Subject: Folding camera quadcopter for beginners

Hello,

We sell flying toys to people who have never flown before, and we need a folding camera quadcopter that they can carry in a coat pocket or a small bag. We plan on 200,000 a year.

Folded, with everything still attached, it must fit into 150 x 100 x 50 mm. Open, with the blades turning, it should stay within 320 x 300 mm, because most of the flying is done in living rooms and gardens. It should weigh no more than 120 g ready to fly and stay up for 9 minutes on a charge. It flies in dry, calm weather.

It should hold its height by itself. The user wants a picture from ahead and one from straight below; the view ahead must also be adjustable by hand, anywhere from level to straight down. Our handset works at 2.4 GHz, and the pictures go to a phone by Wi-Fi.

The battery must come out without tools, so that a spare can go in on the spot, and it must be impossible to insert the wrong way round. Keep to 3.7 V nominal. It is charged outside the craft from a 5 V USB lead with a micro-B plug (6.9 x 1.85 mm), which we already pack with our other toys.

Beginners are rough. They open an arm and keep pushing, or lean on its end. Please allow for 10 N at the end of any open arm, sideways against its end of travel or straight down. The arms must stay open in flight and shut in the bag without being held.

We may sell clip-on blade guards later, so leave a place for them at the arm ends.

Kind regards

**Design reasoning**

**1. What the craft has to lift and draw**

I aim at a design weight of 90 g, but my estimate of the finished parts is nearer 103 g. I therefore size the lift for 102 g, which is 25.5 gf per rotor.

The rotor is 112 mm across. Its ideal hover power is T^1.5/√(2ρA) = 0.25^1.5/√(2 x 1.2 x 0.00985) = 0.8 W. A rotor of half that diameter would need twice the power and roughly halve the flight time. Rotor centres lie 172 mm apart across and 149 mm fore and aft, so the discs clear each other by at least 37 mm.

**2. Arms that fold past each other on two levels**

Fixed arms can't meet the folded size. If all four arms folded at one level, the two arms of each side would need the same room: the pivots are only 68 mm apart lengthwise, and each arm is 76 mm long.

So the front arms ride high, with their tops 32 mm above the floor, and the rear arms low, at 13 mm. The front beams' undersides are at 21.6 mm, which leaves 8.6 mm for the rear blades between the two levels. The front arms fold 117° back and the rear ones 120.5° forward.

**3. Motors that lie in the arms**

An upright motor 20 mm long can't stand under the rear rotor, where there are only 13 mm to the floor. A 7 x 20 mm coreless motor lies along each arm instead, and a 9-tooth pinion drives a 45-tooth crown gear, 5 to 1.

The gearing is needed anyway:
- The motor gives 3.7/5,760 = 0.64 mN m per ampere.
- At full throttle the rotor takes 1.4 x 0.64 x 5 x 0.85 = 3.8 mN m.
- Direct drive would need 5.9 A for that, and the motor stalls at 3.7/0.75 = 4.9 A.
- Speed: 3.7 V less 1.05 V in the motor and 0.27 V in the supply leaves 2.38 V, or 35,400 rpm. The rotor's 6,900 rpm asks for 34,500.

**4. A mesh that thrust holds in place**

The crown gear lies above the pinion. Tooth force and rotor thrust both lift the shaft until its collar meets the upper bush, so the 0.2 mm of end play doesn't change the depth of mesh in flight. A straight pinion also tolerates error along the motor's axis: it is 3 mm long and the gear's face only 0.9 mm.

The shaft is stainless steel in two oiled bronze bushes, and the gear is acetal, which runs well on brass. Six crush ribs grip each bush, so the thin boss around it is hardly stretched.

**5. Three shells that trap the hinges**

The body is a frame between a top shell and a belly cover. Each arm root has a 5.5 mm journal above and below. The front roots are trapped between top shell and frame, the rear ones between frame and belly cover, so no arm hinge needs a pin. The upper journal is hollow (3.4 mm), and the motor leads leave through it on the axis, where folding only twists them.

All shells and arms are ABS, which is tough and can flex as a spring.

**6. Holding and stopping the arms**

A springy tab in the shell above each root rides over two bumps on the arm's lower half. At either end of travel it stays bent by 0.3 mm and presses the arm on its stop.

A push of 10 N at the rotor gives 10 x 76 = 760 N mm. On a lug 7.6 mm from the pivot that is 100 N. In front, the thickened end of the frame's side wall (2.4 mm) therefore shares the load farther out. The rear lugs run into the wall of the belly.

**7. Hinged propellers**

Each polypropylene blade swings on a 2.35 mm pin, so it folds along the arm and gives way when it hits something. At 6,900 rpm a blade of about 0.45 g pulls with 0.00045 x 723² x 0.028 = 6.6 N. Hub top and hub base hold the pin at both ends.

**8. Legs in front, feet at the rear**

The high front pods need legs, which fold up under the arms for the bag. Each front leg turns 100° and stands 10° past vertical against a stop, so the craft's weight keeps it open. The rear pods have short moulded feet.

**9. A battery that forms the tail**

The pack, 26 x 11.5 x 71 mm, slides in under the frame's deck. A rib on its nose passes the mouth only the right way round. A thumb on the latch's pad frees the pack and draws it out. The micro-B socket, which isn't drawn, is in the pack's side, reachable only when the pack is out.

Four motors at their 3.75 A limit and 0.4 A for the rest make 15.4 A. The blade contacts carry 20 A, the protection trips at 17 A, and a cell of about 900 mAh at 25C gives 22 A.

**10. Boards, cameras and leads**

The flight board sits on the frame under the power button and a blue window that shows its lamp. It carries the gyro, a barometer for height hold and the 2.4 GHz radio. Open-cell foam shields the barometer from draught.

A bought Wi-Fi board stands in the belly, with ribbons to both cameras. The front camera turns 90° between stops. An O-ring of 1 mm cord, squeezed into 0.8 mm on each side, holds its setting.

**Making, at 200,000 a year**

- Shells, nose grille, arms, covers, legs, camera and battery halves, hub tops: injection-moulded ABS, walls about 1 mm, mostly drafted.
- Arms: one hand serves front right and rear left, the other front left and rear right. Two moulds make all four upper halves.
- Crown gears and hub bases: moulded acetal. Blades: moulded PP. Window: moulded PC.
- Rotor shafts: cold-headed wire with rolled knurls and groove.
- Bushes: sintered bronze.
- Foam and motor cushions: die-cut.
- Boards: FR4, etched, placed and reflowed.
- Bought: motors, pinions, cell, connectors, cameras, Wi-Fi board, lamps, switch, O-rings and 35 tapping screws.

**Assembly and service**

1. Press in the bushes; press gears on shafts and pinions on motors.
2. Lay spindle and motor in each arm, screw on the cover, press on the propeller.
3. Screw the flight board to the frame and set in the nose grille.
4. Turn the frame over into a nest that keeps the grille in place, set in the rear arms, and close the belly cover, with Wi-Fi board and cameras already in it, with six screws.
5. Turn it back, plug in the Wi-Fi board and lamps, set in the front arms, solder the motor leads, and close the top shell with five screws.
6. Slide in the battery.

With the battery out, a front arm comes free after five screws and two solder joints. A rear arm also needs the belly off.

**Check against the brief**

- Folded size: met, 132 x 91 x 41 mm over blades and guard seats, within 150 x 100 x 50 mm.
- Open size: met, 284 x 261 mm of 320 x 300 mm.
- Mass: met, at 90 g by design and about 103 g by estimate, against 120 g; to be weighed.
- 9 minutes: to be tested. Hover takes about 4.6 A; 4.6 x 0.15 h = 0.69 Ah of some 0.9 Ah.
- 10 N on an arm: to be tested. I estimate about 35 MPa at stops and journal rings, which is close for ABS. Straight down, each journal takes about 760/9 = 84 N. Before release the stress must be worked out for both pushes, notches included, and lugs or rings thickened where it is too high.
- Arms stay open and shut: preloaded at both ends; holding force to be tested, also after long storage, as ABS kept bent slackens. If it drops too far, the tabs must be thicker.
- Camera from level to straight down: met, 90° between stops; the grip of its O-rings is to be tested. View below: met, by a second camera.
- Battery without tools, one way round, 3.7 V: met, by a thumb latch, a 3.7 V cell and the rib, which makes the pack 12.7 mm high for a bay of 11.8 mm.
- Micro-B: not shown; the pack has the opening, but the socket must still be drawn.
- Height hold and radio links: to be tested.
- Place for guards: met, a notched crescent on each pod.

Weak spots that stay open:
- Thrust is only about 1.3 times the weight at 3.7 V (33 against 25.5 gf), so climb is weak late in a charge. Shells and arms must lose weight toward 90 g.
- At 102 g, hover draws about 17 W, against the 14 W planned for a 90 g craft; without that saving, the plan must rise to 17 W.
- The cell's label says 1,200 mAh, more than I count on; its capacity at 4.6 A must be measured.
- The 0.1 mm play in the journals lets a pod rise and fall by about 1.5 mm; if flight suffers, the fit must be closer.
- The pods keep out only coarse dirt; if grit reaches the gears in gardens, the vents need a mesh.

design.py (build123d, millimetres) builds the pieces and their assembly, and ends with product, the parts list, where each made piece names the folder of its shop programs. Its other words: bodies: what moves as one, the first standing still; joins: how the copies of a body hold; joints: a tree, each at 0 in the pose drawn; after: joints that move first; holds_by: the pair that keeps a setting, or hand, or load; stops: copies that meet at the end of a range; couples: gears, screws, belts and cables; followers: pushed along until they touch; cables: drawn only; order: each copy with the way it comes from, and how far; show: about six seconds of the product at work; comes_out: pulls right out; limbs: a latch, tab or flap that bends as part of its piece; yearly: how many are made in a year; spec: the ratings, loads, sizes and flows of such a product; drives: what moves each axis; balances: it walks, flies, swims or balances; tolerances: datums, sizes and fits that matter, by piece. Part 1 of 3:

FILE: design.py
"""Folding camera quadcopter: x to the right, y toward the nose, z up from the floor."""
import functools
import math

from build123d import *


# Mouldings
WALL, ARM_WALL, ARM_SIDE, PACK_WALL, CAMERA_WALL = 1.0, 0.95, 1.05, 0.9, 1.1
DRAFT, RIB_DRAFT = 1.0, 0.6
GAP, LEAD_IN = 0.1, 0.3

# Tapping screws 1.4 and their bosses
SCREW_D, HEAD_D, HEAD_H = 1.4, 2.7, 1.15
PILOT_D, CLEAR_D, COUNTERBORE_D = 1.1, 1.6, 3.0
BOSS_D, SEAT_D, SEAT_H, FLANGE = 3.2, 4.9, 2.2, 1.2
SHORT_SCREW, BODY_SCREW, LEG_SCREW = 4, 6, 8

# Dowels that bring the shells into line before the journals and screws enter; their sockets are 0.1 wider
DOWEL_D, DOWEL_H, DOWEL_POST, DOWEL_SOCKET = 1.9, 2.4, 2.5, 3.9
BELLY_DOWEL, SHELL_DOWEL, SHELL_DOWEL_Z = (16.2, -35.1), (17.5, 42), 31.5

# Arm hinges: pivot of the right arm, height of its top, sweep from the cross axis, fold
FRONT_PIVOT, FRONT_Z, FRONT_SWEEP, FRONT_FOLD = (21, 20), 32, 27.5, 117
REAR_PIVOT, REAR_Z, REAR_SWEEP, REAR_FOLD = (22, -48), 13, 29.5, 120.5
JOURNAL_D, JOURNAL_BORE, JOURNAL_H, JOURNAL_SEAT = 5.5, 3.4, 1.6, 5.6  # 0.1 of play, which lets a pod rise and fall by 1.5
BOSS_ALONG, LUG_ALONG = 5.2, (6.95, 8.3)  # where the screw bosses and the stop lug meet the arm's neck
FRONT_LUG_L, REAR_LUG_L = 13, 3  # the front lug runs back to the boss of a belly screw, the rear one into the wall
STOP_T, STOP_L = 2.4, 7  # the thick end of the frame's side wall, which stops a front arm's beam
RING_D, RING_RIB, LEAD_NOTCH = 8.7, 1.6, 2.6
# Detent: a tab, widening toward its root for even stress, presses a bump of the arm's root against the stop
FRONT_TAB_T, REAR_TAB_T, TAB_OFF, TAB_TIP, TAB_FLARE, TAB_TAPER, TAB_CORNER = 1.6, 1.45, 5.5, 1.8, 22, 3.5, 0.4
TAB_PRELOAD, TAB_TRAVEL = 0.3, 0.7  # how far it is bent at either stop, where it is drawn into the bump, and on the crest
BUMP_FLANK, BUMP_R, BUMP_H = 55, 0.4, 1  # above that height the bump slopes into the root, and leads the tab in

# Arm: origin on the pivot at its top face, the beam along x
ARM_L, ARM_W, ARM_H, ROOT_H = 76, 10.5, 10.4, 7.2
NECK_L, NECK_ANGLE, NECK_BLEND = 10, 30, 7
BEAM_Y = NECK_L * math.sin(math.radians(NECK_ANGLE))
BEND_X = NECK_L * math.cos(math.radians(NECK_ANGLE))
TAPER_X = (22, 28)
ARM_SEAM, ARM_EDGE = -4.6, 0.4
POD_R, POD_TOP, DISC_R, DISC_TOP, COLLAR_R, COLLAR_TOP, CUP_R = 10.2, 0.5, 8.5, 1.3, 3.1, 1.8, 10.8
GUARD_R, GUARD_REACH, GUARD_NOTCH, GUARD_T = 9.4, 13.4, (6.4, 0.7), 2
VENTS, VENT_L, VENT_W = (14, 18, 22), 7.4, 1.3
DIMPLES, DIMPLE_L, DIMPLE_W, DIMPLE_DEEP, DIMPLE_ANGLE = (35, 44), 9.6, 2.6, 0.4, 130
POD_SCREWS = [(ARM_L - 10.7, BEAM_Y + side * 6.6) for side in (-1, 1)]
POD_WEB_D, POD_WEB_H, POD_WEB_ANGLE = 2.4, 2.2, 45
GUARD_BEAD_R, GUARD_BEAD, GUARD_BEAD_ARC = 7.7, (0.9, 0.4), 70
ROOT_SCREW = (16, BEAM_Y)
ROTOR = (ARM_L, BEAM_Y)

# Rotor drive, heights from the arm's top
MOTOR_D, MOTOR_L, MOTOR_NOSE, MOTOR_SHAFT_D, MOTOR_SHAFT_L = 7, 20, ARM_L - 9.3, 1, 4.2
CRADLES, CRADLE_D, CRADLE_T = (ARM_L - 12, ARM_L - 26.5), 7.04, 1.2
CUSHION_X, CUSHION = ARM_L - VENTS[1], (4, 5, 1.7)  # rubber, squeezed by 0.35: it holds the motor in its cradles and against turning
MODULE, PINION_TEETH, CROWN_TEETH, SHIFT, PRESSURE_ANGLE, BACKLASH = 0.3, 9, 45, 0.4, 20, 0.07
PINION_TIP, PINION_ROOT, PINION_L, PINION_BORE = 1.77, 1.1, 3, 0.98  # pressed flush with the end of the motor's shaft
# The crown gear lies over the pinion: tooth force and thrust both hold the shaft's collar on the upper bush, so end play leaves the mesh as it is
TIP_CLEARANCE, PLAY_UP, PLAY_DOWN = 0.08, 0.02, 0.18  # of the teeth, and of the spindle between its bushes; at rest its 2 g lie on the pinion
CROWN_IN, CROWN_OUT, CROWN_WEB, CROWN_HUB_D, CROWN_BORE = 6.7, 7.6, 0.9, 3.5, 1.53
BUSH_D, BUSH_BORE, BUSH_L, BUSH_SEAT, BUSH_BOSS = 4.5, 1.5, 1.8, 4.56, 7
CRUSH_RIBS, CRUSH_RIB_W, CRUSH_BORE = 6, 0.2, 4.44  # ribs in the seat grip the bush and flatten, so that the boss is hardly stretched; the spindle traps it there
UPPER_BUSH_Z, LOWER_BUSH_Z = -1.65, ARM_WALL - ARM_H
SHAFT_D, SHAFT_Z, SHAFT_COLLAR_D, SHAFT_COLLAR_T = 1.46, -9.2, 2.3, 0.5
SHAFT_COLLAR_Z = UPPER_BUSH_Z - PLAY_UP - SHAFT_COLLAR_T  # the gear is pressed up to it
SHAFT_GEAR_D, SHAFT_HUB_D, KNURL_RISE = 1.63, 1.45, 0.09  # over the knurls, whose crests bite into the bores; the hub's passes the upper bush with 0.05 to spare
BORE_BAND = (-0.04, 0.04)  # limits of the two moulded bores that are pressed on the knurls
GEAR_KNURL, HUB_KNURL = (-6.8, SHAFT_COLLAR_Z), (0.4, 3.4)
GROOVE_D, GROOVE = 1.15, (2, 2.4)  # the hub's acetal closes into it, and can't creep off

# Propeller
HUB_L, HUB_W, HUB_PLATE, HUB_RIB, HUB_RIB_H, HUB_RING_D = 19.8, 7.4, 1.2, 0.8, 0.9, 4.7
CARRIER_D, CARRIER_BORE, CARRIER_Z = 3.2, 1.35, 0.45  # pressed on until the shaft meets the floor of the bore
HUB_BASE_Z, HUB_TOP_Z, BLADE_Z = 3.9, 6.7, 5.8
PIN_AT, PIN_D, EYE_D = 6, 2.35, 2.6
EYE_R, EYE_T, PAD_L, BLADE_L, TIP_R = 3.5, 1.55, 9.5, 50, 1.7
# From the pin: leading edge and trailing edge; then pitch angle, thickness and camber
BLADE_ROWS = [(2, 3.2, 3.2, 0, 0.9, 0), (6, 4.5, 5.5, 2, 0.9, 0.05), (10, 5.9, 7.3, 11, 1, 0.2), (14, 6.3, 7.9, 18, 1.05, 0.45), (18, 6.2, 7.7, 20, 1.05, 0.6),
              (22, 6, 7.3, 19.5, 1, 0.6), (26, 5.7, 6.8, 18, 1, 0.6), (30, 5.4, 6.3, 16.5, 0.95, 0.55), (34, 5.15, 5.85, 15, 0.95, 0.5),
              (38, 4.9, 5.4, 14, 0.9, 0.45), (42, 4.65, 4.95, 13, 0.9, 0.4), (46, 4.4, 4.5, 12, 0.85, 0.35), (50, 4.15, 4.05, 11.5, 0.85, 0.3)]
BLADE_EDGE = 0.7  # a land at both edges for the melt to fill
BLADE_DROP = 0.25  # of the aerofoil under the root's pad
BLADE_SWING = (-115.5, 120)
ROTOR_POSE = {-1: 52, 1: 130}
FRONT_STOW, REAR_STOW = (85, 1), (70, 11)  # for folding: the hub's angle to the arm, and the splay of the blades

# Legs and feet
LEG_X, LEG_Z, LEG_W, LEG_EYE_R, LEG_FOOT_R, LEG_SPLAY = ARM_L + 3, -12.6, 4, 2, 1.5, 10
LEG_L = (FRONT_Z + LEG_Z - LEG_FOOT_R) / math.cos(math.radians(LEG_SPLAY))
CHEEK_R, CHEEK_T, NUT_CHEEK_T = 2.2, 1, 3

# Body levels
DECK = FRONT_Z - ROOT_H - GAP - SEAT_H
BELLY = REAR_Z - ROOT_H - GAP - SEAT_H
DECK_TOP, FLOOR = DECK + WALL, BELLY + WALL
SEAM, WING_RIM, NOSE_RIM = REAR_Z + 0.4, FRONT_Z + 0.4, 30
# Body in plan at the deck, right half
NOSE, TAIL, SHELL_TAIL, WING_CORNER = 63.5, -62.5, -59, 2.5  # the battery's end cap forms the tail
SIDE = [(15.3, -58.5), (17.1, 5.4), (26.2, 11.6), (26.2, 19.5), (25.1, 33), (21.7, 55.2), (16.8, 60.2)]
SHOULDER = [(15.3, -61.4), (25.7, -56.3), (27.7, -41.4), (16.3, -31.5)]
SHOULDER_IN, SHOULDER_OUT, SHOULDER_LEAN = (15.5, 18.3), (27.7, 15.9), 18
TAB_ROOT_Z = SHOULDER_IN[1] - WALL
BAY = [(17.2, 6), (13.5, 14), (13.5, 40), (11.5, 42)]
RIM_LINE = [(-80, DECK_TOP), (0.5, DECK_TOP), (4.5, WING_RIM), (36, WING_RIM), (54, NOSE_RIM), (80, NOSE_RIM)]
SEAM_LINE = [(-80, SEAM), (-4.5, SEAM), (4.5, DECK), (80, DECK)]
FRONT_NOTCH, REAR_NOTCH_X = (20, 34.4), 20.6
DECK_WINDOWS = [(10.2, -48, -29.5), (10.2, -21, -1), (10.5, 4, 14), (8, 23.5, 40)]  # half width, from, to
GUIDE_X, GUIDE_END, RAIL_H = (11.2, 12.3), -18, 2  # ribs over the battery and rails beside it, unbroken from the mouth
LEAD_SLOT, SCREEN_Y = ((12.5, 14.4), (-41.5, -37)), (-44.5, -38)  # the rear motors' leads rise outside the ribs, screened from the battery
SEAM_LIP = (-21, -17)  # backs the frame's skirt where a hand grips
TAIL_SCREW, BAY_SCREW, BAY_TOWER_TOP = (0, -52.5), (10.4, 36), 16
BELLY_VENTS, BELLY_VENT_Y, BELLY_VENT_L = (-9, -6, -3, 0, 3, 6, 9), (-35, -11), 21

# Top shell
CROWN_Y, CROWN_Z, CROWN_ALONG_R, CROWN_ACROSS_R, BACK_SLOPE = 14, 40.3, 250, 62, 5.5
HOOD_REAR, HOOD_FRONT = (18.2, 18.3, 0.35), (10.9, 66, 1.3)  # half width, y, lift
SCOOP_REAR, SCOOP_FRONT, SCOOP_DEEP, SCOOP_CORNER = (9.6, 35.3), (6.5, 53.3), 1.8, 1.8
RIDGE_START, RIDGE_END, VALLEY_END, FLANK_END = (16.5, 0, 37.8), (10.3, -53.3, 37.8), (5.4, -56.5, 34.5), (14.6, -55.8, 33)
TAIL_EDGE, TAIL_CORNER = (0, -57.3, 34.6), (10.5, -59.5, 32.5)
BUTTON_Y, BUTTON_D, BUTTON_SLIT, NECK_W, NECK_END = -0.3, 9.8, 0.6, 3.7, -6.6
BOLT = [(1.7, -11.6), (-5.7, -22.3), (-1.9, -22.6), (-2.1, -31), (5.6, -19.6), (2, -19.2)]
WINDOW_Y, WINDOW_W, WINDOW_L, STUDS, STUD_D = -21.3, 14, 22, [(-4.2, -14), (4.2, -28.6)], 1.4

# Nose grille and lamps
GRILLE_W, GRILLE_EAR, LAMP_X, LAMP_Y = 28.4, 16, 11, 57
GRILLE_Z = (DECK_TOP + NOSE_RIM) / 2

# Camera head: origin on the tilt axis, looking along z
CAMERA_AT, CAMERA_W, CAMERA_H, CAMERA_FRONT, CAMERA_BACK, CAMERA_TILT = (0, 51, 13.4), 18, 12.5, 7, 5, 90
TRUNNION_D, TRUNNION_END, FORK_W, FORK_X, FORK_T = 4.1, 11.6, 4.3, 9.8, 1.4
CAMERA_DOWEL, CAMERA_DOWEL_D, CAMERA_DOWEL_H = (5.6, 3.5), 1.2, 1.5
CAMERA_SCREW_X, FIN_W, FIN_Y, FIN_REACH = 6, 10, (3.2, 4.4), 10.5
SENSOR_W, SENSOR_T, LENS_D, LENS_L, SENSOR_Z = 7.5, 3, 6, 2.5, 4.3
DOWN_CAMERA_Y = 29

# Battery
PACK_W, PACK_H, PACK_L = 26, 11.5, 71
PACK_Z, PACK_FRONT = FLOOR + GAP, TAIL + PACK_L
PACK_SEAM, PACK_TOP = PACK_Z + PACK_H / 2, PACK_Z + PACK_H
BAY_HALF, BAY_TOP = PACK_W / 2 + 2 * GAP, PACK_TOP + 2 * GAP
CAP_W, CAP_T, CAP_WALL, CAP_TOP, GRIP_D, GRIP_PITCH = 29.4, 3.2, 0.95, DECK_TOP - 2 * GAP, 0.9, 1.4  # end cap with ribbed sides; it stands clear of the shells
KEY_X, KEY_L, KEY_H = (6, 7.2), 14, 1.2  # a rib on the nose: any other way round, the pack stops at the mouth
CELL_W, CELL_T, CELL_L, CELL_Y = 23, 9, 50, -55.3  # pouch size 902350
LATCH_Y, LATCH_ROOT, LATCH_TIP, LATCH_T, LATCH_SWING = (-60.4, -56.6), 11, -10, 2, 3.4
BARB_X, BARB_W, BARB_H, LATCH_LIFT = -8.1, 3.6, 0.8, 1.2
THUMB_PAD_W, THUMB_PAD_Z, THUMB_NOTCH_W, THUMB_NOTCH_END = 7.6, BELLY - 1, 9.4, -48.8  # a thumb in the notch presses the pad, and draws the pack out by it
CHARGER_W, CHARGER_Y, CHARGER_Z, BULKHEAD_T = 23.8, (-4.7, 6.4), 8, 1.1
CHARGER_AT = PACK_FRONT - PACK_WALL - GAP - CHARGER_Y[1]  # the board's origin; it lies between the front wall and a bulkhead that takes the plug's thrust
SOCKET_X, SOCKET_W, SOCKET_L, SOCKET_H, BLADE_PITCH, BLADE = -3, 8, 4.5, 4, 4, (0.8, 2.8)  # tabs 2.8 x 0.8, DIN 46244
CONTACT_GRIP = 0.02
PLUG_W, PLUG_L, PLUG_Y, PLUG_Z, POCKET_H = 9, 3, PACK_FRONT + WALL + 2 * GAP, FLOOR + 0.3, 4.5
USB_Y, CHARGE_LAMP = 0.9, (3.2, 4.6)
CELL_PADS = {"plus": (-9.6, -2.6), "minus": (-6.6, -2.6), "sensor": (-3.9, -2.9), "sensor return": (-1.7, -2.9)}

# Flight board and Wi-Fi board
BOARD_T, BOARD_W, BOARD_Y, BOARD_Z = 0.8, 26, (-28, 27), 26.3
BOARD_TOP = BOARD_Z + BOARD_T
BOARD_HOLES = [(x, y) for y in (-25, 19) for x in (-10, 10)]
SWITCH_AT, SWITCH_W, SWITCH_H, PLUNGER_TOP, SWITCH_TRAVEL = (0, 2.5), 4.5, 2.6, 3.8, 0.25
BUTTON_GAP = 0.3  # between the button's post and the plunger
BUTTON_SWING = round(math.degrees((BUTTON_GAP + SWITCH_TRAVEL) / (SWITCH_AT[1] - NECK_END)), 2)
BAROMETER_AT, BAROMETER = (-10.1, -13), (2.5, 2, 0.95)
FOAM_W, FOAM_T, FOAM_SQUEEZE = 5, 2, 0.55  # it hangs from the top shell, and its dry face is pressed on the barometer's lid
FOAM_TOP = BOARD_TOP + BAROMETER[2] + FOAM_T - FOAM_SQUEEZE
FRONT_MOTOR_PADS, REAR_MOTOR_PADS = [(11.3, 14.6), (11.3, 12.3)], [(3.4, -26.2), (5.7, -26.2)]
POWER_PADS, ANTENNA_PAD = [(SOCKET_X + way * BLADE_PITCH / 2, PLUG_Y + PLUG_L / 2) for way in (-1, 1)], (11.5, 1.5)
WIFI_SOCKET, LAMP_SOCKET, SH_DEEP, SH_H, SH_MATED = (4.1, 23.8), (-3.6, 23.8), 2.9, 4.25, 6.3  # JST SH, 1 mm pitch, entered from above
WIFI_Y, WIFI_W, WIFI_T = 19, 23, 0.8


def sin(degrees):
    return math.sin(math.radians(degrees))


def cos(degrees):
    return math.cos(math.radians(degrees))


def tan(degrees):
    return math.tan(math.radians(degrees))


def both_sides(points):
    return [(side * x, y) for x, y in points for side in (-1, 1)]


def shrunk(sketch, by):
    return Sketch([Face(sketch.face().outer_wire().offset_2d(-by, kind=Kind.INTERSECTION))]) if abs(by) > 1e-6 else sketch


def drafted(sketch, z0, z1, angle=DRAFT):
    """The sketch at z0, narrowing by the angle toward z1."""
    face = sketch.face()
    face = face if face.normal_at().Z > 0 else -face
    rise = Vector(0, 0, abs(z1 - z0))
    solid = Solid.extrude_taper(face, rise, angle) if angle else Solid.extrude(face, rise)
    return Pos(0, 0, z0) * (solid if (solid.center().Z > 0) == (z1 > z0) else solid.mirror(Plane.XY))


def post(at, d, z0, z1, angle=RIB_DRAFT):
    """A round post or cored hole, d across at z0 and narrowing toward z1."""
    plane, length = Plane((*at, z0), z_dir=(0, 0, z1 - z0)), abs(z1 - z0)
    return Solid.make_cone(d / 2, d / 2 - length * tan(angle), length, plane) if angle else Solid.make_cylinder(d / 2, length, plane)


def lead_in(at, d, mouth, way, size=LEAD_IN):
    """The chamfer of a bore that runs from its mouth along way in z."""
    return post(at, d + 2 * size, mouth, mouth + way * (size + GAP), 45)


def dowel(at, z, d=DOWEL_D, height=DOWEL_H):
    """A pin with a chamfered tip, standing on z."""
    with BuildPart() as pin:
        add(post(at, d, z, z + height, 0))
        chamfer(pin.faces().sort_by(Axis.Z)[-1].edges(), LEAD_IN)
    return pin.part


def dowel_hole(at, mouth, d=DOWEL_D, height=DOWEL_H):
    return [post(at, d + GAP, mouth, mouth + height + GAP, 0), lead_in(at, d + GAP, mouth, 1)]


def web(a, b, width, z0, z1):
    """A rib with round ends from a to b, narrowing toward z1."""
    run = Vector(b) - Vector(a)
    return drafted(slot(tuple(Vector(a) + run / 2), run.length + width, width, math.degrees(math.atan2(run.Y, run.X))), z0, z1, RIB_DRAFT)


def rib(xs, ys, z0, z1, angle=RIB_DRAFT, corner=0):
    """A rib or pocket between xs and ys at z0, narrowing toward z1."""
    with BuildSketch() as outline:
        with Locations((sum(xs) / 2, sum(ys) / 2)):
            size = abs(xs[1] - xs[0]), abs(ys[1] - ys[0])
            RectangleRounded(*size, corner) if corner else Rectangle(*size)
    return drafted(outline.sketch, z0, z1, angle)


def slot(at, length, width, angle=0):
    with BuildSketch() as outline:
        with Locations(at):
            SlotOverall(length, width, rotation=angle)
    return outline.sketch


def mirrored_outline(half):
    with BuildSketch() as outline:
        Polygon(*half, *[(-x, y) for x, y in reversed(half)], align=None)
    return outline.sketch


def rod(start, way, d, length):
    return Solid.make_cylinder(d / 2, length, Plane(start, z_dir=way))


def under_line(line, bottom=-20):
    """All that lies under a line of (y, z), from side to side."""
    with BuildPart() as below:
        with BuildSketch(Plane.YZ):
            Polygon((line[0][0], bottom), (line[-1][0], bottom), *reversed(line), align=None)
        extrude(amount=60, both=True)
    return below.part


def facet(a, b, c, inset=0):
    """The plane through three points, facing up, set back by inset."""
    normal = (Vector(b) - Vector(a)).cross(Vector(c) - Vector(a)).normalized()
    return Plane(a, z_dir=normal if normal.Z > 0 else -normal).offset(-inset)


def screw_seat(at, z):
    """A seat on a floor whose underside is at z, with the screw's head sunk in it."""
    add(post(at, SEAT_D, z + WALL / 2, z + SEAT_H))
    add([post(at, COUNTERBORE_D, z, z + SEAT_H - WALL), post(at, CLEAR_D, z, z + SEAT_H, 0)], mode=Mode.SUBTRACT)


# Hinge seats


class Hinge:
    """The right-hand hinge of one pair of arms; way is 1 for the front pair and -1 for the rear."""

    def __init__(self, pivot, top, sweep, fold, way, lug, tab_t):
        self.pivot, self.top, self.sweep, self.fold, self.way, self.lug, self.tab_t = pivot, top, sweep, fold, way, lug, tab_t
        self.floor = top - ROOT_H - GAP - SEAT_H
        self.seat = self.floor + SEAT_H
        boss_r = BOSS_D / 2 + (top + ARM_SEAM - self.seat) * tan(RIB_DRAFT)
        off = ARM_W / 2 + boss_r + 0.01
        necks = [(sweep + NECK_ANGLE, off), (sweep + NECK_ANGLE - fold, -off)]
        self.screws = [(pivot[0] + BOSS_ALONG * cos(a) - o * sin(a), pivot[1] + way * (BOSS_ALONG * sin(a) + o * cos(a))) for a, o in necks]
        self.tab_knee, self.tab_end = top - ROOT_H + BUMP_H + 0.5, top - ROOT_H - 0.2
        self.lead_angle = 180 + way * 45

    def tab(self, z):
        """The x of the tab's middle, its thickness and its width at that height."""
        rise = z - self.tab_knee
        draft = rise * tan(RIB_DRAFT)
        thick = self.tab_t + draft + max(draft, rise * tan(TAB_TAPER))
        return self.pivot[0] - TAB_OFF + draft - thick / 2, thick, TAB_TIP + 2 * max(draft, rise * tan(TAB_FLARE))


FRONT = Hinge(FRONT_PIVOT, FRONT_Z, FRONT_SWEEP, FRONT_FOLD, 1, lug=FRONT_LUG_L, tab_t=FRONT_TAB_T)
REAR = Hinge(REAR_PIVOT, REAR_Z, REAR_SWEEP, REAR_FOLD, -1, lug=REAR_LUG_L, tab_t=REAR_TAB_T)


def hanging_boss(at, foot, top, hole):
    with BuildPart() as boss:
        add(post(at, BOSS_D + 2 * (top - foot) * tan(RIB_DRAFT), top, foot))
        add(post(at, PILOT_D + GAP / 2, foot, foot + hole), mode=Mode.SUBTRACT)
    return boss.part


def upper_seats(hinge, top):
    """What hangs from the skin at both hinges: journal ring with its lead notch, detent tab, and two screw bosses that end the arm's swing and brace the ring."""
    foot, (x, y) = hinge.top + GAP / 2, hinge.pivot
    with BuildPart() as tab:
        for z in (hinge.tab_end, hinge.tab_knee, top):
            middle, *size = hinge.tab(z)
            with BuildSketch(Plane((middle, y, z))):
                RectangleRounded(*size, TAB_CORNER)
        loft(ruled=True)
    with BuildPart() as notch:  # its mouth is flared, and gathers the leads as the shell comes down
        with BuildSketch(Plane.YZ):
            add(mirrored_outline([(LEAD_NOTCH / 2 + 0.5, foot), (LEAD_NOTCH / 2, foot + 0.7), (LEAD_NOTCH / 2 - GAP, top)]))
        extrude(amount=RING_D / 2 + GAP)
    with BuildPart() as seats:
        add(post(hinge.pivot, RING_D, top, foot))
        add([web((x + RING_RIB, y + math.copysign(JOURNAL_SEAT / 2, at[1] - y)), at, RING_RIB + 2 * GAP, top, foot + 2 * GAP) for at in hinge.screws])
        add([post(hinge.pivot, JOURNAL_SEAT, foot, top), lead_in(hinge.pivot, JOURNAL_SEAT, foot, 1)], mode=Mode.SUBTRACT)
        add(Pos(x, y) * Rot(0, 0, hinge.lead_angle) * notch.part, mode=Mode.SUBTRACT)
        add(tab.part)
        add([hanging_boss(at, hinge.seat, top, BODY_SCREW) for at in hinge.screws])
        mirror(about=Plane.YZ)
    return seats.part


def front_stops():
    """The side wall's end, thickened and carried up to the open beam, and a tie from there to the lug."""
    place, top = Pos(*FRONT_PIVOT) * Rot(0, 0, FRONT_SWEEP), FRONT_Z + ARM_SEAM
    (x0, y0), (x1, y1) = SIDE[4:6]
    outer = lambda y, inset: (x0 + (x1 - x0) * (y - y0) / (y1 - y0) - inset, y)
    with BuildSketch() as plan:
        Polygon(outer(y0 - 2, 0.2), outer(y0 + STOP_L + 4, 0.2), outer(y0 + STOP_L + 4, 0.7), outer(y0 + STOP_L, 0.2 + STOP_T), outer(y0 - 2, 0.2 + STOP_T), align=None)
        add(place * arm_plan(), mode=Mode.SUBTRACT)
    lug_end = place * Rot(0, 0, NECK_ANGLE) * Pos(sum(LUG_ALONG) / 2, ARM_W / 2 + 1.6)
    with BuildPart() as stops:
        add(drafted(plan.sketch, DECK + WALL / 2, top, RIB_DRAFT))
        add(web(tuple(lug_end.position)[:2], outer(y0 + 1.6, 1.5), 1.4, DECK + WALL / 2, top - 2 * GAP))
        mirror(about=Plane.YZ)
    return stops.part


def lower_seats(hinge):
    """Journal bores, screw seats and the lugs that stop the open arms, in the floor under both hinges."""
    face = ARM_W / 2 - 0.03
    lug = rib(LUG_ALONG, (hinge.way * face, hinge.way * (face + hinge.lug)), hinge.floor + WALL / 2, hinge.top + ARM_SEAM)
    lug = Pos(*hinge.pivot) * Rot(0, 0, hinge.way * (hinge.sweep + NECK_ANGLE)) * lug
    add([lug, lug.mirror(Plane.YZ)])
    for at in both_sides([hinge.pivot]):
        add(post(at, JOURNAL_SEAT + 2 * WALL, hinge.floor + WALL / 2, hinge.seat))
        add([post(at, JOURNAL_SEAT, hinge.floor, hinge.seat, 0), lead_in(at, JOURNAL_SEAT, hinge.seat, -1)], mode=Mode.SUBTRACT)
    for at in both_sides(hinge.screws):
        screw_seat(at, hinge.floor)


# Body


@functools.cache
def body_plan():
    half = [(SIDE[0][0] - 1.1, SHELL_TAIL), (SIDE[0][0] - 0.1, SHELL_TAIL + 1.1), *SIDE[1:]]
    with BuildSketch() as plan:
        with BuildLine():
            Polyline(*[(-x, y) for x, y in reversed(half)], *half)
            ThreePointArc(half[-1], (0, NOSE), (-half[-1][0], half[-1][1]))
        make_face()
        fillet([corner for corner in plan.vertices() if abs(corner.Y - SIDE[2][1]) < GAP], WING_CORNER)
    return plan.sketch


def body_sides(z0, z1, inset=0):
    """The drafted sides that frame and top shell share."""
    return drafted(shrunk(body_plan(), inset + (z0 - DECK) * tan(DRAFT)), z0, z1)


def crown_height(x, y):
    along = CROWN_ALONG_R - CROWN_ACROSS_R + math.sqrt(CROWN_ACROSS_R ** 2 - x * x)
    return CROWN_Z - CROWN_ALONG_R + math.sqrt(along ** 2 - (y - CROWN_Y) ** 2)


@functools.cache
def crown(drop=0):
    """All that lies under the shell's crown, an arc that runs over the nose and straight down the back."""
    axis, radius, half = Axis((0, CROWN_Y, CROWN_Z - CROWN_ALONG_R), (1, 0, 0)), CROWN_ACROSS_R - drop, 32
    edge = CROWN_Z - CROWN_ACROSS_R + math.sqrt(radius ** 2 - half ** 2)
    with BuildSketch(Plane.XZ.offset(-CROWN_Y)) as section:
        with BuildLine():
            ThreePointArc((-half, edge), (0, CROWN_Z - drop), (half, edge))
            Polyline((half, edge), (half, 15), (-half, 15), (-half, edge))
        make_face()
    start = section.sketch.face().rotate(axis, BACK_SLOPE)
    with BuildPart() as below:
        revolve(start, Axis(axis.position, (-1, 0, 0)), BACK_SLOPE + 14.5)
        extrude(start, amount=60, dir=(0, -cos(BACK_SLOPE), -sin(BACK_SLOPE)))
    return below.part


def hood_at(y):
    share = (y - HOOD_REAR[1]) / (HOOD_FRONT[1] - HOOD_REAR[1])
    return [rear + share * (front - rear) for rear, front in zip(HOOD_REAR, HOOD_FRONT)]


def hood(inset):
    """The raised panel on the nose, with flanks at 45 degrees."""
    with BuildPart() as panel:
        for k in range(6):
            half, y, lift = hood_at(HOOD_REAR[1] + inset + k * (HOOD_FRONT[1] - HOOD_REAR[1] - inset) / 5)
            half -= 0.4 * inset
            top, foot = crown_height(half - lift, y) + lift - inset, lift + 1.5
            with BuildSketch(Plane.XZ.offset(-y)):
                with BuildLine():
                    ThreePointArc((lift - half, top), (0, crown_height(0, y) + lift - inset), (half - lift, top))
                    Polyline((half - lift, top), (half - lift + foot, top - foot), (lift - half - foot, top - foot), (lift - half, top))
                make_face()
        loft()
    return panel.part


def scoop(inset):
    """The U-shaped recess in the hood; its floor runs out toward the rear."""
    (rear_w, rear_y), (front_w, front_y) = SCOOP_REAR, SCOOP_FRONT
    rear_z = crown_height(0, rear_y) + hood_at(rear_y)[2]
    dip = math.degrees(math.atan2(SCOOP_DEEP - hood_at(front_y)[2] + hood_at(rear_y)[2], front_y - rear_y))
    floor = (Pos(0, 0, hood_at(rear_y)[2]) * crown(inset)).rotate(Axis((0, rear_y, rear_z), (1, 0, 0)), -dip)
    rear_edge = crown_height(rear_w, rear_y) + hood_at(rear_y)[2]
    front_edge = crown_height(front_w, front_y) + hood_at(front_y)[2] - SCOOP_DEEP
    plane = Plane((0, rear_y, rear_edge), x_dir=(1, 0, 0), z_dir=(0, rear_edge - front_edge, front_y - rear_y))
    length, lean, above = math.hypot(front_y - rear_y, rear_edge - front_edge), 38, 4
    with BuildSketch() as outline:
        add(mirrored_outline([(rear_w + 0.7, -4), (front_w, length)]))
        fillet(outline.vertices().group_by(Axis.Y)[-1], SCOOP_CORNER)
    with BuildPart() as pocket:
        add(plane * drafted(shrunk(outline.sketch, -above * tan(lean) - inset / cos(lean)), above, -1.5, lean))
        add(floor, mode=Mode.SUBTRACT)
    return pocket.part


@functools.cache
def canopy(inset=0):
    """The top shell's outer body, or what lies inset inside it."""
    with BuildPart() as ridges:
        add(rib((2, 20), (TAIL, RIDGE_START[1]), 25, 45, 0))
        split(bisect_by=facet(RIDGE_START, RIDGE_END, VALLEY_END, inset), keep=Keep.BOTTOM)
        mirror(about=Plane.YZ)
    with BuildPart() as flanks:
        add(rib((2, 25), (TAIL, SIDE[1][1] - 1), 25, 45, 0))
        split(bisect_by=facet(RIDGE_START, RIDGE_END, FLANK_END, inset), keep=Keep.TOP)
        mirror(about=Plane.YZ)
    corner = facet(RIDGE_END, FLANK_END, TAIL_CORNER, inset)
    with BuildPart() as body:
        add([crown(inset), hood(inset), ridges.part])
        add(body_sides(20, 45, inset), mode=Mode.INTERSECT)
        add([scoop(inset), flanks.part], mode=Mode.SUBTRACT)
        split(bisect_by=facet(RIDGE_END, (-RIDGE_END[0], *RIDGE_END[1:]), TAIL_EDGE, inset), keep=Keep.BOTTOM)
        for side in (-1, 1):
            split(bisect_by=Plane((side * corner.origin.X, corner.origin.Y, corner.origin.Z), z_dir=(side * corner.z_dir.X, corner.z_dir.Y, corner.z_dir.Z)), keep=Keep.BOTTOM)
    return body.part


def bolt_outline(grown=0):
    with BuildSketch() as bolt:
        Polygon(*BOLT, align=None)
        fillet(bolt.vertices(), 0.3)
        if grown:
            offset(amount=grown)
    return bolt.sketch


def between_crowns(solid, upper, lower):
    with BuildPart() as layer:
        add(solid)
        add(crown(upper), mode=Mode.INTERSECT)
        add(crown(lower), mode=Mode.SUBTRACT)
    return layer.part


def make_top_shell(staked=True):
    head_d, head_h, under = 2.8, 0.7, 2 * WALL + 0.07
    with BuildSketch() as slit:
        for grown, mode in ((BUTTON_SLIT, Mode.ADD), (0, Mode.SUBTRACT)):
            with Locations((0, BUTTON_Y)):
                Circle(BUTTON_D / 2 - BUTTON_SLIT + grown, mode=mode)
                Rectangle(NECK_W + 2 * grown, BUTTON_Y - NECK_END + BUTTON_SLIT - grown, align=(Align.CENTER, Align.MAX), mode=mode)
    with BuildPart() as inside:
        add(upper_seats(FRONT, CROWN_Z))
        add(hanging_boss(TAIL_SCREW, DECK + SEAT_H, CROWN_Z, BODY_SCREW))
        add(post(SWITCH_AT, 2, CROWN_Z, BOARD_TOP + PLUNGER_TOP + BUTTON_GAP))
        add([drafted(slot(BAROMETER_AT, FOAM_W + 0.5, 1.2, angle), CROWN_Z, FOAM_TOP, RIB_DRAFT) for angle in (0, 90)])  # a cross that carries the barometer's foam
        for at in both_sides([SHELL_DOWEL]):
            add(post(at, DOWEL_SOCKET + 2 * GAP, CROWN_Z, SHELL_DOWEL_Z + GAP))
            add(dowel_hole(at, SHELL_DOWEL_Z + GAP), mode=Mode.SUBTRACT)
        add(crown(WALL / 4), mode=Mode.INTERSECT)  # all end within the skin, under the raised hood too
    with BuildPart() as shell:
        add(canopy())
        add([canopy(WALL), under_line(RIM_LINE)], mode=Mode.SUBTRACT)
        add([drafted(slit.sketch, 35, 45, 0), drafted(bolt_outline(GAP), 33, 42, 0)], mode=Mode.SUBTRACT)
        add(inside.part)
        for at in STUDS:  # heat-staked over the window's flange
            stud_end = under + head_h * (1 if staked else (head_d / STUD_D) ** 2)
            add(between_crowns(post(at, STUD_D, 30, 42, 0), WALL / 2, stud_end))
            if staked:
                add(between_crowns(post(at, head_d, 30, 42, 0), under, stud_end))
    return shell.part


def make_window():
    face, back = WALL + 0.03, 2 * WALL + 0.05
    with BuildPart() as window:
        add(between_crowns(rib((-WINDOW_W / 2, WINDOW_W / 2), (WINDOW_Y - WINDOW_L / 2, WINDOW_Y + WINDOW_L / 2), 30, 42, 0, 2), face, back))
        add(between_crowns(drafted(bolt_outline(), 30, 42, 0), 0.15, 1.5 * WALL))
        add([post(at, STUD_D + 2 * GAP, 30, 42, 0) for at in STUDS], mode=Mode.SUBTRACT)
    return window.part


def under_shoulders(inset=0):
    (x0, z0), (x1, z1) = SHOULDER_IN, SHOULDER_OUT
    with BuildPart() as below:
        with BuildSketch(Plane.XZ):
            add(mirrored_outline([(x1 + 5, 0), (x1 + 5, z1 - 5 * (z0 - z1) / (x1 - x0) - inset), (x0 - 4, z0 + 4 * (z0 - z1) / (x1 - x0) - inset)]))
        extrude(amount=80)
    return below.part


def cap_recess(z0, z1, grown=0):
    """The room in the tail for the battery's end cap."""
    half = CAP_W / 2 + GRIP_D / 2 + 3 * GAP + grown
    return rib((-half, half), (TAIL - 5, SHELL_TAIL + GAP + grown), z0, z1)


@functools.cache
def shoulders(inset=0):
    (_, rear_y), (_, front_y) = SHOULDER[0], SHOULDER[-1]
    outline = mirrored_outline([(SHOULDER[0][0] - 1.2, rear_y - 0.6), *SHOULDER[1:3], (SHOULDER[3][0] - 4, front_y + 3.5)])
    with BuildSketch() as plan:
        add(shrunk(outline, inset / cos(SHOULDER_LEAN)))
        fillet([corner for corner in plan.vertices() if abs(corner.X) > REAR_NOTCH_X], 2.2)
    with BuildPart() as body:
        add(drafted(plan.sketch, SEAM, SHOULDER_IN[1] + 1, SHOULDER_LEAN))
        add(under_shoulders(inset), mode=Mode.INTERSECT)
        add(cap_recess(DECK, SEAM - 1, inset), mode=Mode.SUBTRACT)
    return body.part


def nose_band(outer, inner, half, z0, z1):
    """A strip that follows the nose, between two insets."""
    x, y = SIDE[-1]
    radius = (x * x + (NOSE - y) ** 2) / (2 * (NOSE - y))
    with BuildPart() as band:
        add(post((0, NOSE - radius), 2 * (radius - outer), z0, z1, 0))
        add(post((0, NOSE - radius), 2 * (radius - inner), z0, z1, 0), mode=Mode.SUBTRACT)
        add(rib((-half, half), (NOSE - 15, NOSE + 1), z0, z1, 0), mode=Mode.INTERSECT)
    return band.part


def battery_mouth():
    """The frame's part of the bay's mouth, with a lead-in, and the notch that lets the pack's key pass."""
    with BuildPart() as mouth:
        with BuildSketch(Plane.YZ):
            Polygon((TAIL - 20, SEAM), (SHELL_TAIL + 3, SEAM), (SHELL_TAIL + 3, BAY_TOP), (SHELL_TAIL + 0.4, BAY_TOP), (SHELL_TAIL - 0.4, BAY_TOP + 0.7), (TAIL - 20, BAY_TOP + 0.7), align=None)
        extrude(amount=BAY_HALF, both=True)
        add(rib((KEY_X[0] - 0.4, KEY_X[1] + 0.4), (TAIL - 20, SHELL_TAIL + 2), SEAM, BAY_TOP + KEY_H + GAP))
    return mouth.part


def make_frame():
    camera_y = CAMERA_AT[1]
    with BuildPart() as rear_seats:
        add(upper_seats(REAR, SHOULDER_IN[1] + 1))
        add(shoulders(WALL / 2).fuse(under_line(SEAM_LINE)), mode=Mode.INTERSECT)
        room = shoulders(WALL / 2).fuse(body_sides(SEAM, DECK, WALL / 2))
        add([post(at, DOWEL_SOCKET + 2 * GAP, DECK, SEAM + GAP).intersect(room).solid() for at in both_sides([BELLY_DOWEL])])
        middle, thick, wide = REAR.tab(TAB_ROOT_Z)  # a pad on the side wall makes the tab's root stiff
        add([rib((side * (middle - thick / 2 - 0.5), side * middle), (REAR_PIVOT[1] - wide / 2 - 0.6, REAR_PIVOT[1] + wide / 2 + 0.6), DECK, TAB_ROOT_Z).intersect(body_sides(SEAM, DECK, WALL / 2)).solid() for side in (-1, 1)])
    with BuildPart() as frame:
        add([body_sides(SEAM, WING_RIM + 1), shoulders()])
        add(under_line(RIM_LINE), mode=Mode.INTERSECT)
        add(under_line(SEAM_LINE), mode=Mode.SUBTRACT)
        add([body_sides(SEAM, DECK, WALL), shoulders(WALL)], mode=Mode.SUBTRACT)
        add(drafted(shrunk(body_plan(), 1.1 * WALL), WING_RIM + 1, DECK_TOP, RIB_DRAFT), mode=Mode.SUBTRACT)
        # Openings for the front arms, the grille and the battery
        for side in (-1, 1):
            add(rib((side * FRONT_NOTCH[0], side * 40), (0, FRONT_NOTCH[1]), WING_RIM + 1, DECK_TOP), mode=Mode.SUBTRACT)
        add(rib((-GRILLE_W / 2 - 2 * GAP, GRILLE_W / 2 + 2 * GAP), (NOSE - 8, NOSE + 5), NOSE_RIM + 1, DECK_TOP), mode=Mode.SUBTRACT)
        add(battery_mouth(), mode=Mode.SUBTRACT)
        add([rib((-half, half), ys, DECK, DECK_TOP, 0, 2) for half, *ys in DECK_WINDOWS], mode=Mode.SUBTRACT)
        add(rib((-FIN_W / 2 - 0.5, FIN_W / 2 + 0.5), (camera_y - 7.5, camera_y + FIN_Y[1]), DECK, DECK_TOP, 0), mode=Mode.SUBTRACT)
        # Hinges and screws
        add([rear_seats.part, front_stops()])
        add([hole for at in both_sides([BELLY_DOWEL]) for hole in dowel_hole(at, SEAM + GAP)], mode=Mode.SUBTRACT)
        for at in both_sides([SHELL_DOWEL]):
            add([post(at, DOWEL_POST + 2 * GAP, DECK_TOP, SHELL_DOWEL_Z), dowel(at, SHELL_DOWEL_Z)])
        lower_seats(FRONT)
        screw_seat(TAIL_SCREW, DECK)
        add([hanging_boss(at, BAY_TOWER_TOP, DECK, BODY_SCREW) for at in both_sides([BAY_SCREW])])
        add([post(at, BOSS_D + 0.2, DECK_TOP, BOARD_Z) for at in (*BOARD_HOLES, (SWITCH_AT[0], SWITCH_AT[1] - 1))])  # the fifth post backs the switch
        add([post(at, PILOT_D, DECK, BOARD_Z, 0) for at in BOARD_HOLES], mode=Mode.SUBTRACT)
        # Battery guides, ways of the rear motors' leads, camera fingers, and lugs for top shell and grille
        for side in (-1, 1):
            add(rib([side * x for x in GUIDE_X], (SHELL_TAIL + 0.5, GUIDE_END), DECK, BAY_TOP))
            add(rib([side * x for x in LEAD_SLOT[0]], LEAD_SLOT[1], DECK, DECK_TOP, 0, 0.8), mode=Mode.SUBTRACT)
            add(rib((side * (FORK_X + GAP), side * (FORK_X + FORK_T - GAP)), (camera_y - 2, camera_y + 2), DECK, CAMERA_AT[2] + TRUNNION_D / 2 + 1.5 * GAP))
            for y in (-54, -12):
                inner = SIDE[1][0] - WALL - 1.5 * GAP - (SIDE[1][1] - y + 3) * (SIDE[1][0] - SIDE[0][0] + 0.1) / (SIDE[1][1] - SHELL_TAIL - 1.1)
                add(rib((side * (inner - WALL), side * inner), (y - 3, y + 3), DECK_TOP, DECK_TOP + 1.5))
        add(nose_band(1.5, 2.5, 7, DECK_TOP, DECK_TOP + 1.2))
    return frame.part


@functools.cache
def belly_tub(inset=0, top=DECK):
    plan = mirrored_outline([(SIDE[0][0] - 1, TAIL - 0.15), *SHOULDER, *BAY])
    edge = 0.6 * (inset == 0)
    with BuildPart() as tub:
        add(drafted(shrunk(plan, inset - (top - SEAM) * tan(DRAFT)), top, BELLY + inset))
        if edge:
            chamfer(tub.edges().group_by(Axis.Z)[0], edge)
    return tub.part


def battery_way():
    """The bay between its rails, from the flared mouth to the end stops."""
    lean = (DECK - FLOOR) * tan(RIB_DRAFT)
    half = BAY_HALF + lean
    return drafted(mirrored_outline([(half + 0.6, SHELL_TAIL - 1), (half + 0.6, SHELL_TAIL), (half, SHELL_TAIL + 1), (half, PACK_FRONT + lean)]), DECK, FLOOR, RIB_DRAFT)


def belly_notches():
    """Openings that run up to the rim: rear arms, battery, camera fin and ribbon, and the camera's forks."""
    _, y, z = CAMERA_AT
    wall_y = (BAY[-1][1] - 2, BAY[-1][1] + 1)
    notches = [rib((side * REAR_NOTCH_X, side * 40), (TAIL, -25), DECK, FLOOR) for side in (-1, 1)]
    notches += [cap_recess(DECK, FLOOR), battery_way()]
    notches.append(rib((-FIN_W / 2 - 0.5, FIN_W / 2 + 0.5), wall_y, DECK, z + FIN_Y[0]))
    notches.append(rib((-3.2, 3.2), wall_y, DECK, z - 2.5))
    with BuildPart() as fork:
        with BuildSketch(Plane.YZ):
            flare = FORK_W / 2 + (DECK - z) * tan(DRAFT)
            with BuildLine():
                ThreePointArc((y - FORK_W / 2, z), (y, z - FORK_W / 2 + GAP / 2), (y + FORK_W / 2, z))
                Polyline((y + FORK_W / 2, z), (y + flare, DECK), (y - flare, DECK), (y - FORK_W / 2, z))
            make_face()
        extrude(amount=FORK_X + FORK_T + 1, both=True)
    return [*notches, fork.part]

def make_belly_cover():
    _, camera_y, camera_z = CAMERA_AT
    lean = (DECK - camera_z) * tan(RIB_DRAFT)
    with BuildPart() as forks:
        add(rib((FORK_X - lean, FORK_X + FORK_T + lean), (BAY[-1][1] - WALL / 2, camera_y + 4.5), DECK, camera_z - 4.5))
        chamfer(forks.faces().sort_by(Axis.Z)[0].edges().sort_by(Axis.Y)[-1], 2.5)
        mirror(about=Plane.YZ)
    with BuildPart() as fittings:  # battery rail with its screen and end stop, the seam's lip, and a dowel
        add(rib((BAY_HALF - GAP, BAY_HALF + WALL), (SHELL_TAIL + 0.5, PACK_FRONT - 2), FLOOR, FLOOR + RAIL_H))
        add(rib((BAY_HALF - GAP, BAY_HALF + WALL + 0.25), SCREEN_Y, FLOOR, PACK_TOP - 2 * GAP))
        add(rib((10, 11), (PACK_FRONT - 0.5, PACK_FRONT + 3.5), FLOOR, FLOOR + 3))
        skirt = SIDE[1][0] - WALL - (SIDE[1][1] - SEAM_LIP[0]) * (SIDE[1][0] - SIDE[0][0]) / (SIDE[1][1] - SIDE[0][1])
        add([rib((skirt - 1.45, skirt + 0.7), SEAM_LIP, FLOOR, SEAM - GAP), rib((skirt - 1.1, skirt), (SEAM_LIP[0] + 0.2, SEAM_LIP[1] - 0.2), SEAM - GAP, SEAM + 1.5, 3)])
        add([web(BELLY_DOWEL, (BELLY_DOWEL[0] + 0.5, BELLY_DOWEL[1] + 0.6), DOWEL_POST, FLOOR, SEAM - GAP), dowel(BELLY_DOWEL, SEAM - GAP)])
        mirror(about=Plane.YZ)
    with BuildPart() as cover:
        add([belly_tub(), forks.part])
        add(belly_tub(WALL).cut(cap_recess(FLOOR - GAP, DECK + 1, WALL + GAP)), mode=Mode.SUBTRACT)
        add(under_line(SEAM_LINE), mode=Mode.INTERSECT)
        add(fittings.part)
        add(belly_notches(), mode=Mode.SUBTRACT)
        lower_seats(REAR)
        for side in (-1, 1):
            at = (side * BAY_SCREW[0], BAY_SCREW[1])
            add(post(at, SEAT_D + 0.6, BELLY + WALL / 2, BAY_TOWER_TOP + 1.2))
            add([post(at, COUNTERBORE_D + 0.3, BELLY, BAY_TOWER_TOP - WALL), post(at, CLEAR_D, BELLY, BAY_TOWER_TOP, 0)], mode=Mode.SUBTRACT)
            # The tower's top is a socket for the frame's boss; slots of the Wi-Fi board
            add([post(at, BOSS_D + GAP, BAY_TOWER_TOP, BAY_TOWER_TOP + 1.2, 0), lead_in(at, BOSS_D + GAP, BAY_TOWER_TOP + 1.2, -1)], mode=Mode.SUBTRACT)
            for way in (-1, 1):
                near = WIFI_Y + way * (WIFI_T / 2 + GAP)
                add(rib((side * 10.2, side * (BAY[1][0] - 0.7)), (near, near + way * 1.25), FLOOR, FLOOR + 5))
        # Pocket for the foot of the battery plug: it takes the pack's push and pull off the flight board
        outer, inner = [((SOCKET_X - PLUG_W / 2 - by, SOCKET_X + PLUG_W / 2 + by), (PLUG_Y - by, PLUG_Y + PLUG_L + by)) for by in (WALL + GAP, GAP)]
        add(rib(*outer, FLOOR, FLOOR + POCKET_H))
        mouth = [(low - LEAD_IN, high + LEAD_IN) for low, high in inner]
        add([rib(*inner, FLOOR + POCKET_H, FLOOR), rib(*mouth, FLOOR + POCKET_H, FLOOR + POCKET_H - 0.7, 30)], mode=Mode.SUBTRACT)
        # Seat of the down camera, vents, the window of the latch's barb, and the thumb notch, which is also the driver's way to the tail screw
        add(post((0, DOWN_CAMERA_Y), LENS_D + 2.2, FLOOR, BELLY + LENS_L + GAP))
        add(post((0, DOWN_CAMERA_Y), LENS_D + GAP, BELLY, BELLY + LENS_L + GAP, 0), mode=Mode.SUBTRACT)
        add([drafted(slot((x, y), BELLY_VENT_L, 1.8, 90), BELLY, FLOOR, 0) for x in BELLY_VENTS for y in BELLY_VENT_Y], mode=Mode.SUBTRACT)
        add(rib((BARB_X - BARB_W / 2 - 0.4, BARB_X + BARB_W / 2 + 0.4), (LATCH_Y[0] + 2 * GAP, LATCH_Y[1] + 0.4), BELLY, FLOOR, 0, 0.4), mode=Mode.SUBTRACT)
        add(drafted(slot((0, TAIL), 2 * (THUMB_NOTCH_END - TAIL), THUMB_NOTCH_W, 90), BELLY, FLOOR, 0), mode=Mode.SUBTRACT)
    return cover.part


def make_grille():
    z0, z1 = DECK_TOP + GAP, NOSE_RIM - GAP
    with BuildPart() as grille:
        add(nose_band(0.3, 1.4, GRILLE_W / 2, z0, z1))
        add(nose_band(1.35, 2.3, GRILLE_EAR, z0, z1).cut(rib((-12.5, 12.5), (50, 70), z0, z1, 0)))
        for side in (-1, 1):
            add(Solid.make_cone(2.5, 2.6, 4, Plane((side * LAMP_X, LAMP_Y + 1, GRILLE_Z), z_dir=(0, 1, 0))) & nose_band(0.8, 9, GRILLE_EAR, z0, z1).solid())
            add(rod((side * LAMP_X, LAMP_Y, GRILLE_Z), (0, 1, 0), 3.1, 8), mode=Mode.SUBTRACT)
        with BuildSketch(Plane.XZ.offset(-NOSE)):
            with Locations(*[(0, GRILLE_Z + k * 1.1) for k in (-1, 1)]):
                SlotOverall(15, 1.1)
        extrude(amount=5, mode=Mode.SUBTRACT)
    return grille.part


# Arms


def arm_plan(inset=0):
    """Root drum, neck and beam; the beam ends on the rotor axis."""
    half = ARM_W / 2 - inset
    with BuildSketch() as plan:
        with BuildLine():
            left, right = [[(-s * half * sin(NECK_ANGLE), s * half * cos(NECK_ANGLE)), (BEND_X - s * half * tan(NECK_ANGLE / 2), BEAM_Y + s * half), (ARM_L, BEAM_Y + s * half)] for s in (1, -1)]
            FilletPolyline(*left, radius=NECK_BLEND - inset)
            FilletPolyline(*right, radius=NECK_BLEND + inset)
            Line(left[-1], right[-1])
            ThreePointArc(left[0], (-half * cos(NECK_ANGLE), -half * sin(NECK_ANGLE)), right[0])
        make_face()
    return plan.sketch


@functools.cache
def arm_body(inset=0):
    """The arm above its seam, or what lies inset inside it."""
    side = inset * ARM_SIDE / ARM_WALL
    with BuildPart() as beam:
        add(drafted(arm_plan(side), ARM_SEAM, -inset))
        if not inset:
            chamfer(beam.edges().group_by(Axis.Z)[-1], ARM_EDGE)
    with BuildPart() as pod:
        add(post(ROTOR, 2 * (POD_R - side), ARM_SEAM, POD_TOP - side, DRAFT))
        if not inset:
            fillet(pod.edges().sort_by(Axis.Z)[-1], 0.7)
        add(post(ROTOR, 2 * (DISC_R - side), POD_TOP - side, DISC_TOP - side, 20))
        add(beam.part)
    return pod.part


def motor_ribs(z0, z1):
    """Two cradles and two end stops for the motor, from the wall at z0 to the seam at z1."""
    ys, axis = (BEAM_Y - ARM_W / 2 + 0.5, BEAM_Y + ARM_W / 2 - 0.5), (1, 0, 0)
    seats = [(x, CRADLE_D) for x in CRADLES] + [(MOTOR_NOSE + CRADLE_T / 2 + 0.02, 4.4), (MOTOR_NOSE - MOTOR_L - CRADLE_T / 2 - 0.05, 5)]
    with BuildPart() as ribs:
        for x, bore in seats:
            add(rib((x - CRADLE_T / 2, x + CRADLE_T / 2), ys, z0, z1))
            add(rod((x - CRADLE_T / 2 - GAP, BEAM_Y, ARM_SEAM), axis, bore, CRADLE_T + 2 * GAP), mode=Mode.SUBTRACT)
    return ribs.part


def bush_seat(z, mouth, way):
    """The room for a bush that stands on z, less its crush ribs; the lead-in runs from the mouth along way."""
    with BuildPart() as seat:
        with BuildSketch(Plane((*ROTOR, z))):
            Circle(BUSH_SEAT / 2)
            with PolarLocations(BUSH_SEAT / 2, CRUSH_RIBS, 30):
                Rectangle(1, CRUSH_RIB_W, mode=Mode.SUBTRACT)
            Circle(CRUSH_BORE / 2)
        extrude(amount=BUSH_L)
    return [seat.part, lead_in(ROTOR, BUSH_SEAT - GAP / 2, mouth, way)]


def pod_webs(z1, grown=0):
    """The webs between the pod and its two screw bosses, from the seam to z1."""
    return [web(at, (ARM_L - POD_R * cos(POD_WEB_ANGLE), BEAM_Y + side * POD_R * sin(POD_WEB_ANGLE)), POD_WEB_D + grown, ARM_SEAM, z1) for side, at in zip((-1, 1), POD_SCREWS)]


@functools.cache
def make_arm_b():
    dimples = [((ARM_L - x, BEAM_Y), DIMPLE_ANGLE) for x in DIMPLES]
    boss_top = -0.3
    with BuildPart() as bosses:
        add([post(at, BOSS_D + 0.2, ARM_SEAM, boss_top) for at in POD_SCREWS])
        fillet(bosses.edges().group_by(Axis.Z)[-1], 0.7)
    with BuildPart() as arm:
        add([arm_body(), bosses.part, *pod_webs(ARM_SEAM + POD_WEB_H, -2 * GAP), post(ROTOR, 2 * COLLAR_R, DISC_TOP, COLLAR_TOP, 20)])
        add(post((0, 0), JOURNAL_D, 0, JOURNAL_H, 0))
        chamfer(arm.edges().filter_by(GeomType.CIRCLE).filter_by_position(Axis.Z, JOURNAL_H - 0.01, JOURNAL_H + 0.01), 0.25)
        add(arm_body(ARM_WALL), mode=Mode.SUBTRACT)
        # Motor seat, bush seat and screw bosses
        add(motor_ribs(-2 * GAP, ARM_SEAM))
        add(post(ROTOR, BUSH_BOSS, DISC_TOP - ARM_WALL / 2, UPPER_BUSH_Z + GAP))
        add(bush_seat(UPPER_BUSH_Z, UPPER_BUSH_Z + GAP, 1), mode=Mode.SUBTRACT)
        add(post(ROTOR, CARRIER_D + 0.6, UPPER_BUSH_Z, COLLAR_TOP, 0), mode=Mode.SUBTRACT)
        add(post(ROOT_SCREW, BOSS_D + 0.1, -ARM_WALL / 2, ARM_SEAM))
        add([post(at, PILOT_D, ARM_SEAM, ARM_SEAM + SHORT_SCREW - FLANGE + 0.55, 0) for at in (*POD_SCREWS, ROOT_SCREW)], mode=Mode.SUBTRACT)
        add(post((0, 0), JOURNAL_BORE, -ARM_WALL, JOURNAL_H, 0), mode=Mode.SUBTRACT)
        # Vents over the motor, and two slanted dimples with the wall following them
        add([drafted(slot((ARM_L - x, BEAM_Y), VENT_L, VENT_W, 90), 0, -ARM_WALL - GAP, 0) for x in VENTS], mode=Mode.SUBTRACT)
        add([drafted(slot(at, DIMPLE_L + 0.9, DIMPLE_W + 0.9, angle), -ARM_WALL / 2, -ARM_SIDE - DIMPLE_DEEP, 10) for at, angle in dimples])
        add([drafted(slot(at, DIMPLE_L, DIMPLE_W, angle), 0, -DIMPLE_DEEP, 25) for at, angle in dimples], mode=Mode.SUBTRACT)
    return arm.part


def make_arm_a():
    return mirror(make_arm_b(), Plane.XZ)


@functools.cache
def cover_body(inset=0):
    """The arm below its seam, shallower at the root, or what lies inset inside it."""
    with BuildPart() as body:
        add(drafted(arm_plan(inset), ARM_SEAM, inset - ARM_H))
        with BuildSketch(Plane.XZ):
            shift = inset * 0.25
            Polygon((-10, -15), (TAPER_X[1] + shift, -15), (TAPER_X[1] + shift, inset - ARM_H), (TAPER_X[0] + shift, inset - ROOT_H), (-10, inset - ROOT_H), align=None)
        extrude(amount=20, both=True, mode=Mode.SUBTRACT)
        with BuildPart() as cup:
            add(post(ROTOR, 2 * (CUP_R - 1.05 * inset), ARM_SEAM, inset - ARM_H, 2))
            if not inset:
                fillet(cup.edges().sort_by(Axis.Z)[0], 0.8)
    return body.part


def bump_angles(hinge):
    """Where the two detent bumps stand on the root: open and folded, one of them holds the tab bent by its preload."""
    corner = Vector(TAB_OFF + TAB_CORNER + TAB_PRELOAD, TAB_TIP / 2 - TAB_CORNER)
    flank_off = (TAB_OFF + TAB_TRAVEL - BUMP_R) * cos(BUMP_FLANK) + BUMP_R + TAB_CORNER
    past = math.degrees(math.atan2(corner.Y, corner.X) - math.acos(flank_off / corner.length)) + BUMP_FLANK
    return 180 - hinge.sweep + past, 180 - hinge.sweep + hinge.fold - past


def detent_bump():
    """Along x from the pivot: a ridge with a round crest, which slopes back into the root toward the seam."""
    apex, base = TAB_OFF + TAB_TRAVEL - BUMP_R + BUMP_R / cos(BUMP_FLANK), ARM_W / 2 - 0.7
    half = (apex - base) / tan(BUMP_FLANK)
    with BuildPart() as bump:
        for z, back in ((-ROOT_H, 0), (BUMP_H - ROOT_H, 0), (ARM_SEAM, TAB_OFF + TAB_TRAVEL - ARM_W / 2 + GAP)):
            with BuildSketch(Plane((-back, 0, z))) as section:
                Polygon((base, -half), (apex, 0), (base, half), align=None)
                fillet(section.vertices().sort_by(Axis.X)[-1], BUMP_R)
        loft(ruled=True)
    return bump.part
